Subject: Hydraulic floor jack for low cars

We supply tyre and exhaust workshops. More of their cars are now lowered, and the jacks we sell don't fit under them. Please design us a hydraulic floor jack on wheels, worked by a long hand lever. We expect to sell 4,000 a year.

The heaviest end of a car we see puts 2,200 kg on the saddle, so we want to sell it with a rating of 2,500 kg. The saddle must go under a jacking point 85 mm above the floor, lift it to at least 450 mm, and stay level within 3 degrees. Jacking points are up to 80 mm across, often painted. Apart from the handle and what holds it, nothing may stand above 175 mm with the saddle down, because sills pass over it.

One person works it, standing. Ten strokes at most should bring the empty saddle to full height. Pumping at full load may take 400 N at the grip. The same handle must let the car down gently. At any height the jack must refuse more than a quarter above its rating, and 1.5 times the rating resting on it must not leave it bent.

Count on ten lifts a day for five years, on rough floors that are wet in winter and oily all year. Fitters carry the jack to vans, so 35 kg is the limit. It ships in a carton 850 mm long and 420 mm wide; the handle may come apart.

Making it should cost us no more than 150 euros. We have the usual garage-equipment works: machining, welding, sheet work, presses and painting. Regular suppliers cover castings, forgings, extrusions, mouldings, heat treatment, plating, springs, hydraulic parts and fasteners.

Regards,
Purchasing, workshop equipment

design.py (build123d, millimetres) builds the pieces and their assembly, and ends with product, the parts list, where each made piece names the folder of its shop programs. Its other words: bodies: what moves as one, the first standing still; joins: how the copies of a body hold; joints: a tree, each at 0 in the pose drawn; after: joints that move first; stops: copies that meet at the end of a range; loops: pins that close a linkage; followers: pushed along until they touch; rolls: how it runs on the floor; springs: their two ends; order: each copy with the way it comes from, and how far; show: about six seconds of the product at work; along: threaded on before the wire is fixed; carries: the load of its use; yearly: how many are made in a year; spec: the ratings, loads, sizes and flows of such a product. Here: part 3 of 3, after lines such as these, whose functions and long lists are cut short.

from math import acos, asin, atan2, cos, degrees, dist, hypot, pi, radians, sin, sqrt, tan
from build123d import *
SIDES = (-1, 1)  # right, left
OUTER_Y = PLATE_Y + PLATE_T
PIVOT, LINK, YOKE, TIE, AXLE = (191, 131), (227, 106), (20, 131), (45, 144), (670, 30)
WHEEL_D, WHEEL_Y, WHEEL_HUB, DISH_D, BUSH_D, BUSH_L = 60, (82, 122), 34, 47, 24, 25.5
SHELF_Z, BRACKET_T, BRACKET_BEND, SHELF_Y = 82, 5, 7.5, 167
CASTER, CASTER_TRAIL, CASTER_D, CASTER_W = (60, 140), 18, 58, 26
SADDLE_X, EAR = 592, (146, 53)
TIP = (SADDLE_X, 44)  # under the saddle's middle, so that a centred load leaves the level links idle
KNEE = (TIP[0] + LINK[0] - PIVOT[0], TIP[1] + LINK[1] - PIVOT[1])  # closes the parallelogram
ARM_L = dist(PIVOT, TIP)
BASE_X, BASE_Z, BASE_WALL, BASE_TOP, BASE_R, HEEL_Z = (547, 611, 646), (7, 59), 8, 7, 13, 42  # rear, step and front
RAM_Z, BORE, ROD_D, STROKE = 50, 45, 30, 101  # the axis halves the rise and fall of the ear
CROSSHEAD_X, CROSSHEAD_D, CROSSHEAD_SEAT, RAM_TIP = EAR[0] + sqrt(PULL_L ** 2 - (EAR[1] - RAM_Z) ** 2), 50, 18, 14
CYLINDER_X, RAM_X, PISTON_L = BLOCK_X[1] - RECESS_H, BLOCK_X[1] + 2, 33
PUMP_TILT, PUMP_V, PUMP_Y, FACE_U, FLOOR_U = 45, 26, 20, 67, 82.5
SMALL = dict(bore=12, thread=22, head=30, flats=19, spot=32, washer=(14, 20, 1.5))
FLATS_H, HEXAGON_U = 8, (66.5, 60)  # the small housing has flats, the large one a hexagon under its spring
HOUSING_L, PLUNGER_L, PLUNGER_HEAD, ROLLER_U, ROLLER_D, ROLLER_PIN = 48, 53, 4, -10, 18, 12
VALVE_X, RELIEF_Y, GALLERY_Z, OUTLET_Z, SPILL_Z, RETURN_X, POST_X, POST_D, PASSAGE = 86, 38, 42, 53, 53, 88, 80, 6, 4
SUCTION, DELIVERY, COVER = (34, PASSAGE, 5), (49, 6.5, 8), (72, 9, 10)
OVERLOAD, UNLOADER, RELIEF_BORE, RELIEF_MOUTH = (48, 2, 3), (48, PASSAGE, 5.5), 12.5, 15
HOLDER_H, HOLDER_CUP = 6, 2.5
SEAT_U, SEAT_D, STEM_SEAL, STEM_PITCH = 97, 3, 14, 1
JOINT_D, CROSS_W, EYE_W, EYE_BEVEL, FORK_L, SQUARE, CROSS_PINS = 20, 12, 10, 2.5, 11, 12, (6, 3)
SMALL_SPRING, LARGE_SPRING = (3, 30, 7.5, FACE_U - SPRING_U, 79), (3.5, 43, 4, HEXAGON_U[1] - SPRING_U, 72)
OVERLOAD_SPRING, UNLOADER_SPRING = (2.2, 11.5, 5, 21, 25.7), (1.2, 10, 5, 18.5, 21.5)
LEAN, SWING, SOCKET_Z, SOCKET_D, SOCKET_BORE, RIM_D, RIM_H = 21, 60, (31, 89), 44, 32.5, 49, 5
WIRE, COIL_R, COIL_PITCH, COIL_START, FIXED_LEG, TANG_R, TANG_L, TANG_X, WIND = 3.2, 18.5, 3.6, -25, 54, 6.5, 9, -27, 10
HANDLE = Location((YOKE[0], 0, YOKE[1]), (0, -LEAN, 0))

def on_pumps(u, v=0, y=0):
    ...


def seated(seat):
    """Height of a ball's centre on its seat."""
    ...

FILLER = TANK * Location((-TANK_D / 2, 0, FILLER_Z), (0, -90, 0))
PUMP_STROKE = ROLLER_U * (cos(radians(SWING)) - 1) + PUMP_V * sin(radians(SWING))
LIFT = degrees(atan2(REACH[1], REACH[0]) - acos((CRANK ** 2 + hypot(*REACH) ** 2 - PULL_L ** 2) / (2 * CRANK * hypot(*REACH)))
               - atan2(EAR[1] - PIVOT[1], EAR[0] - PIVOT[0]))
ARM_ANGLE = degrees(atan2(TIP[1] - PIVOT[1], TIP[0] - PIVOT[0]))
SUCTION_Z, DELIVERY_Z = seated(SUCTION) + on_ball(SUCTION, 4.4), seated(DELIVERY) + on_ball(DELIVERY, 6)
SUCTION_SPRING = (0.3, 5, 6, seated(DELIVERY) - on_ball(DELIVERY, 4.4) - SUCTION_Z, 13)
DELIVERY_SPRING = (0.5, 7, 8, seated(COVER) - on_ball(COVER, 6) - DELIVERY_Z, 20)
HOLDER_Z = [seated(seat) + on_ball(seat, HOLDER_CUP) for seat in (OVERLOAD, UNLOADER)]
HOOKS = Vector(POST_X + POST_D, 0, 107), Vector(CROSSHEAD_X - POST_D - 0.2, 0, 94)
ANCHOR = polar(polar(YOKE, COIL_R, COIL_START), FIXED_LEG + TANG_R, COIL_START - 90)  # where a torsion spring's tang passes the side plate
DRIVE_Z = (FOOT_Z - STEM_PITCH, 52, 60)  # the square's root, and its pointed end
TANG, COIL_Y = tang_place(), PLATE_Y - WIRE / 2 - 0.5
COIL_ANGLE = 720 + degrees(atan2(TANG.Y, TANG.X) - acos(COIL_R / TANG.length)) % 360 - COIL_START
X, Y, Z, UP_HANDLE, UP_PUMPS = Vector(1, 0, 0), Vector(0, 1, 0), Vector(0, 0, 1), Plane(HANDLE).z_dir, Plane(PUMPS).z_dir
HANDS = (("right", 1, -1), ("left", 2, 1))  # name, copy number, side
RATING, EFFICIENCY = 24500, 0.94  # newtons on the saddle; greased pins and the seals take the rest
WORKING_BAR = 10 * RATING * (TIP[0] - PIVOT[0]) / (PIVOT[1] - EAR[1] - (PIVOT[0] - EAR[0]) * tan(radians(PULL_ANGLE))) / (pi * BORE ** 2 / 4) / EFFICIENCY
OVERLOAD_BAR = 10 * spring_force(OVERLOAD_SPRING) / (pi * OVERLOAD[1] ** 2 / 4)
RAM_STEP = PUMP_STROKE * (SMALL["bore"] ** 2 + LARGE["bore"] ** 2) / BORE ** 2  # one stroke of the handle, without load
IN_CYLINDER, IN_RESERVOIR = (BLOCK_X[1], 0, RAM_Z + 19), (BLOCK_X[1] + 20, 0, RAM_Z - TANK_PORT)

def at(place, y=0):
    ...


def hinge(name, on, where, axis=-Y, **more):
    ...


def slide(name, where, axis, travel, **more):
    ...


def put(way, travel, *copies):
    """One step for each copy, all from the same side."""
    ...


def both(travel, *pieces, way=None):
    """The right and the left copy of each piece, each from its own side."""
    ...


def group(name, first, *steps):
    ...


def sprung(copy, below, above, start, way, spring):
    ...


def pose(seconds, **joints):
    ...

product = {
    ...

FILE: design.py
    "joints": [
        slide("ram", (RAM_X, 0, RAM_Z), X, STROKE, holds_by="load"),
        hinge("arm", "frame", at(PIVOT)),
        hinge("level links", "frame", at(LINK)),
        hinge("pull links", "arm", at(EAR)),
        hinge("saddle base", "arm", at(TIP)),
        hinge("saddle", "saddle base", (SADDLE_X, 0, BASE_Z[1]), Z),
        hinge("yoke", "frame", at(YOKE), range=[0, SWING], after={"stem": 0}, holds_by="hand"),
        hinge("roller", "yoke", on_pumps(ROLLER_U, PUMP_V).position),
        hinge("handle", "yoke", at(YOKE), UP_HANDLE),
        {"name": "stem", "type": "screw", "on": "frame", "moves": "stem", "at": at(YOKE), "axis": UP_PUMPS, "pitch": STEM_PITCH,
         "range": [0, 360], "after": {"yoke": 0}},
        hinge("cross", "stem", at(YOKE)),
        hinge("drive", "cross", at(YOKE), Plane(HANDLE).x_dir),
        *[slide(name, on_pumps(FLOOR_U, PUMP_V, s * PUMP_Y).position, -UP_PUMPS, PUMP_STROKE) for name, s in zip(("small piston", "large piston"), SIDES)],
        *[joint for hand, _, s in HANDS for joint in (
            hinge(f"{hand} wheel", "frame", at(AXLE, s * (OUTER_Y + BUSH_L / 2)), Y),
            hinge(f"{hand} caster", "frame", (CASTER[0], s * CASTER[1], SHELF_Z - 10), Z),
            hinge(f"{hand} caster wheel", f"{hand} caster", (CASTER[0] - CASTER_TRAIL, s * CASTER[1], CASTER_D / 2), Y),
            # The balls' ranges are their lifts in the flow; only their springs end them
            slide(f"{hand} suction valve", (VALVE_X, s * PUMP_Y, seated(SUCTION)), Z, 1.5, holds_by="load"),
            slide(f"{hand} delivery valve", (VALVE_X, s * PUMP_Y, seated(DELIVERY)), Z, 1.5, holds_by="load"),
            slide(f"{hand} relief valve", (VALVE_X, s * RELIEF_Y, seated(OVERLOAD)), Z, 0.8, holds_by="load"))]],
    "stops": [{"joint": "ram", "at": 0, "between": ["Ram-1", "Valve block-1"]}, {"joint": "ram", "at": STROKE, "between": ["Ram-1", "Gland-1"]},
              {"joint": "yoke", "at": 0, "between": ["Yoke-1", "Tie rod-1"]}, {"joint": "yoke", "at": SWING, "between": ["Yoke-1", "Tie rod-1"]},
              {"joint": "stem", "at": 0, "between": ["Release stem-1", "Valve block-1"]}, {"joint": "stem", "at": 360, "between": ["Release drive-1", "Handle foot-1"]}],
    "loops": [
        {"between": ["level links", "saddle base"], "at": at(KNEE), "axis": Y}, {"between": ["pull links", "ram"], "at": (CROSSHEAD_X, 0, RAM_Z), "axis": Y},
        *[{"between": ["handle", "drive"], "type": "slot", "at": (HANDLE * Pos(0, s * SQUARE / 2, DRIVE_Z[1] - 5)).position, "axis": Y, "along": UP_HANDLE}
          for s in SIDES]],  # the square slides in the handle's foot
    "followers": [{"joint": f"{size} piston", "between": [f"{size.title()} piston-1", "Roller-1"], "toward": -1} for size in ("small", "large")],
    "rolls": {"along": X, "wheels": [[f"{hand} {body}", f"{piece}-{n}"] for hand, n, _ in HANDS for body, piece in (("wheel", "Front wheel"), ("caster wheel", "Caster wheel"))]},
    "springs": [
        {"copy": "Return spring-1", "from": ["frame", HOOKS[0]], "to": ["ram", HOOKS[1]]},
        sprung("Small pump spring-1", "frame", "small piston", on_pumps(FACE_U, PUMP_V, -PUMP_Y).position, UP_PUMPS, SMALL_SPRING),
        sprung("Large pump spring-1", "frame", "large piston", on_pumps(HEXAGON_U[1], PUMP_V, PUMP_Y).position, UP_PUMPS, LARGE_SPRING),
        *[{"copy": f"{hand.title()} yoke spring-1", "from": ["frame", at(ANCHOR, s * (COIL_Y + TANG_R + TANG_L))],
           "to": ["yoke", at((YOKE[0] + TANG.X, YOKE[1] + TANG.Y), s * (COIL_Y - COIL_PITCH * COIL_ANGLE / 360 - TANG_R - TANG_L))]} for hand, _, s in HANDS],
        *[spring for (hand, n, s), name, z, coil in zip(HANDS, ("Overload", "Unloader"), HOLDER_Z, (OVERLOAD_SPRING, UNLOADER_SPRING)) for spring in (
            sprung(f"Suction spring-{n}", f"{hand} suction valve", f"{hand} delivery valve", (VALVE_X, s * PUMP_Y, SUCTION_Z), Z, SUCTION_SPRING),
            sprung(f"Delivery spring-{n}", f"{hand} delivery valve", "frame", (VALVE_X, s * PUMP_Y, DELIVERY_Z), Z, DELIVERY_SPRING),
            sprung(f"{name} spring-1", f"{hand} relief valve", "frame", (VALVE_X, s * RELIEF_Y, z + HOLDER_H), Z, coil))]],
    "order": [
        group("ram", "Ram-1", *put(-X, 40, "Ram backup ring", "Ram seal", "Guide ring")),
        group("gland", "Gland-1", *put(-X, 20, "Gland seal"), *put(X, 20, "Rod seal", "Wiper")),
        group("small piston", "Small piston-1", *put(-UP_PUMPS, 20, "Small backup ring", "Small piston seal")),
        group("large piston", "Large piston-1", *put(-UP_PUMPS, 20, "Large piston seal")),
        *[group(f"{hand} relief screw", f"Relief screw-{n}", *put(Z, 15, f"Relief seal-{n}")) for hand, n, _ in HANDS],
        group("release", "Release stem-1", *put(-UP_PUMPS, 35, "Stem seal"), *put(UP_HANDLE, 20, "Cross block"), *put(Y, 25, "Cross pin"),
              *put(UP_HANDLE, 20, "Release drive"), *put(Plane(HANDLE).x_dir, 25, "Cross dowel")),
        group("unit", "Valve block-1", *put(X, 20, "Cylinder"), *put(X, 190, "Reservoir", "@ram", "@gland"),
              *put(Plane(FILLER).z_dir, 20, "Filler plug"), *put(Z, 20, "Return plug", "Spring post"),
              *put(X, 20, "Return spring"),  # its front hook goes on later, with the arm raised
              *both(20, "Inlet ball", "Inlet screw", way=-Z),
              *both(80, "Suction ball", "Suction spring", "Delivery ball", "Delivery spring", "Cover ball", "Cover screw", way=Z),
              *put(Z, 60, "Overload ball", "Relief ball"), *both(60, "Ball holder", way=Z),
              *put(Z, 60, "Overload spring", "Unloader spring", "@right relief screw", "@left relief screw"), *both(20, "Gallery ball", "Gallery screw"),
              *put(UP_PUMPS, 70, "Small pump washer", "Large pump washer", "Small housing", "Large housing", "Small pump spring", "Large pump spring",
                   "@small piston", "@large piston", "@release")),
        group("pull links", "Crosshead-1", *put(Z, 30, "Crosshead post"), *put(-Y, 15, "Pull link-1"), *put(Y, 15, "Link stay"), *put(-Y, 20, "Stay screw-1"),
              *put(Y, 20, "Pull link-2", "Stay screw-2")),
        *[group(f"{hand} level link", f"Level link-{n}", *put(-Y * s, 45, f"Link bolt-{n}")) for hand, n, s in HANDS],
        group("linkage", "Pivot tube-1", *both(50, "Inner ear", "Ear spacer", "Cheek"), *put(Z, 40, "Deck"), *put(-X, 20, "Grease nipple"), *put(-Z, 80, "@pull links"),
              *both(35, "Ear pin"), *both(25, "Ear washer", way=Z), *both(15, "Ear screw"),
              *put(X, 80, "Saddle base"), *put(Y, 150, "Saddle pin", "Knee pin"), *both(25, "Spring pin", way=Z),
              *put(-X, 230, "@unit"), *put(-Z, 50, "Ram clip"), *put(-Y, 20, "@right level link"), *put(Y, 20, "@left level link"),
              *put(X.rotate(Axis.Y, -ARM_ANGLE), 25, "Spring pin-3", "Spring pin-4")),
        group("right side", "Right plate-1", *put(Y, 20, "Yoke nut-1", "Thrust pad-1"), *put(-Y, 20, "Pivot boss-1", "Right bracket"), *put(Y, 25, "Right yoke spring")),
        group("left side", "Left plate-1", *put(-Y, 20, "Yoke nut-2", "Thrust pad-2"), *put(Y, 20, "Pivot boss-2", "Left bracket"), *put(-Y, 25, "Left yoke spring")),
        group("yoke", "Yoke-1", *put(-UP_HANDLE, 30, "Roller"), *put(Y, 120, "Roller pin"), *both(25, "Roller clip", way=-Plane(HANDLE).x_dir)),
        group("upper handle", "Upper tube-1", *put(-UP_HANDLE, 30, "Coupler"), *put(UP_HANDLE, 120, "Grip")),
        group("handle", "Lower tube-1", *put(-UP_HANDLE, 30, "Handle foot"), *put(UP_HANDLE, 490, "Bumper"), *put(UP_HANDLE, 80, "@upper handle"),
              *put(Plane(HANDLE).x_dir, 15, "Handle screw")),
        {"put": ["@left side"]}, *put(-Y, 60, "Axle", "Tie rod", "@linkage", "@right side"), *put(-Y, 185, "Pivot shaft"), *both(15, "Pivot screw", way=-X),
        *[step for n in range(1, 5) for step in put(Y if n > 2 else -Y, 30, f"Block washer-{n}", f"Block bolt-{n}")],
        *both(50, "Link washer", "Link nut", "Tie washer", "Tie bolt", "Wheel bush", "Front wheel", "Axle washer", "Axle nut"),
        *[{"put": [f"Caster {part}-{n}" for part in ("stem", "fork", "wheel")], "from": -Z, "travel": 60} for _, n, _ in HANDS],
        *both(30, "Caster washer", "Caster nut", way=Z),
        *put(UP_HANDLE, 80, "@yoke"), *both(40, "Yoke washer", "Yoke bolt"),
        *put(Z, 30, "Saddle", "Saddle washer", "Saddle screw", "Pad", "Tray", "Tray magnet"),
        *put(UP_HANDLE, 70, "@handle"), *put(-Plane(HANDLE).x_dir, 25, "Keeper washer", "Keeper bolt")],
    "show": [pose(0.6, roll=150), *[pose(0.35, yoke=yoke, ram=k * RAM_STEP) for k in range(1, 8) for yoke in (SWING, 0)],
             pose(0.5, stem=180), pose(1.2, stem=180, ram=0), pose(0.3)],
    "carries": [{"on": ["Pad-1"], "newtons": RATING}],
    "spec": {
        "size": [None, 2 * SHELF_Y, None], "grams": 40800,
        "work": [{"drive": "ram", "by": "fluid", "out": "arm", "travel": LIFT, "rated": OVERLOAD_BAR / 10 * pi * BORE ** 2 / 4,
                  "newtons": RATING * ARM_L * cos(radians(ARM_ANGLE + LIFT))},  # the rating's moment at full height; WORKING_BAR is the sum for the arm down
                 {"drive": "yoke", "by": "arm", "out": "small piston", "travel": PUMP_STROKE, "newtons": WORKING_BAR / 10 * pi * SMALL["bore"] ** 2 / 4}],
        "loads": [{"in": "Cylinder-1", "bar": OVERLOAD_BAR}, {"joint": "yoke", "newtons": 400}],
        "flows": [{"of": "oil", "bar": WORKING_BAR, "in": IN_CYLINDER, "out": IN_RESERVOIR, "open": {"stem": 360, "ram": 10}, "shut": {"stem": 0, "ram": 10}},
                  *[{"of": "oil", "bar": WORKING_BAR, "in": IN_RESERVOIR, "out": IN_CYLINDER, "open": dict.fromkeys(valves, 1.5), "shut": dict.fromkeys(valves, 0)}
                    for valves in [(f"{hand} suction valve", f"{hand} delivery valve") for hand, _, _ in HANDS]]]},
}
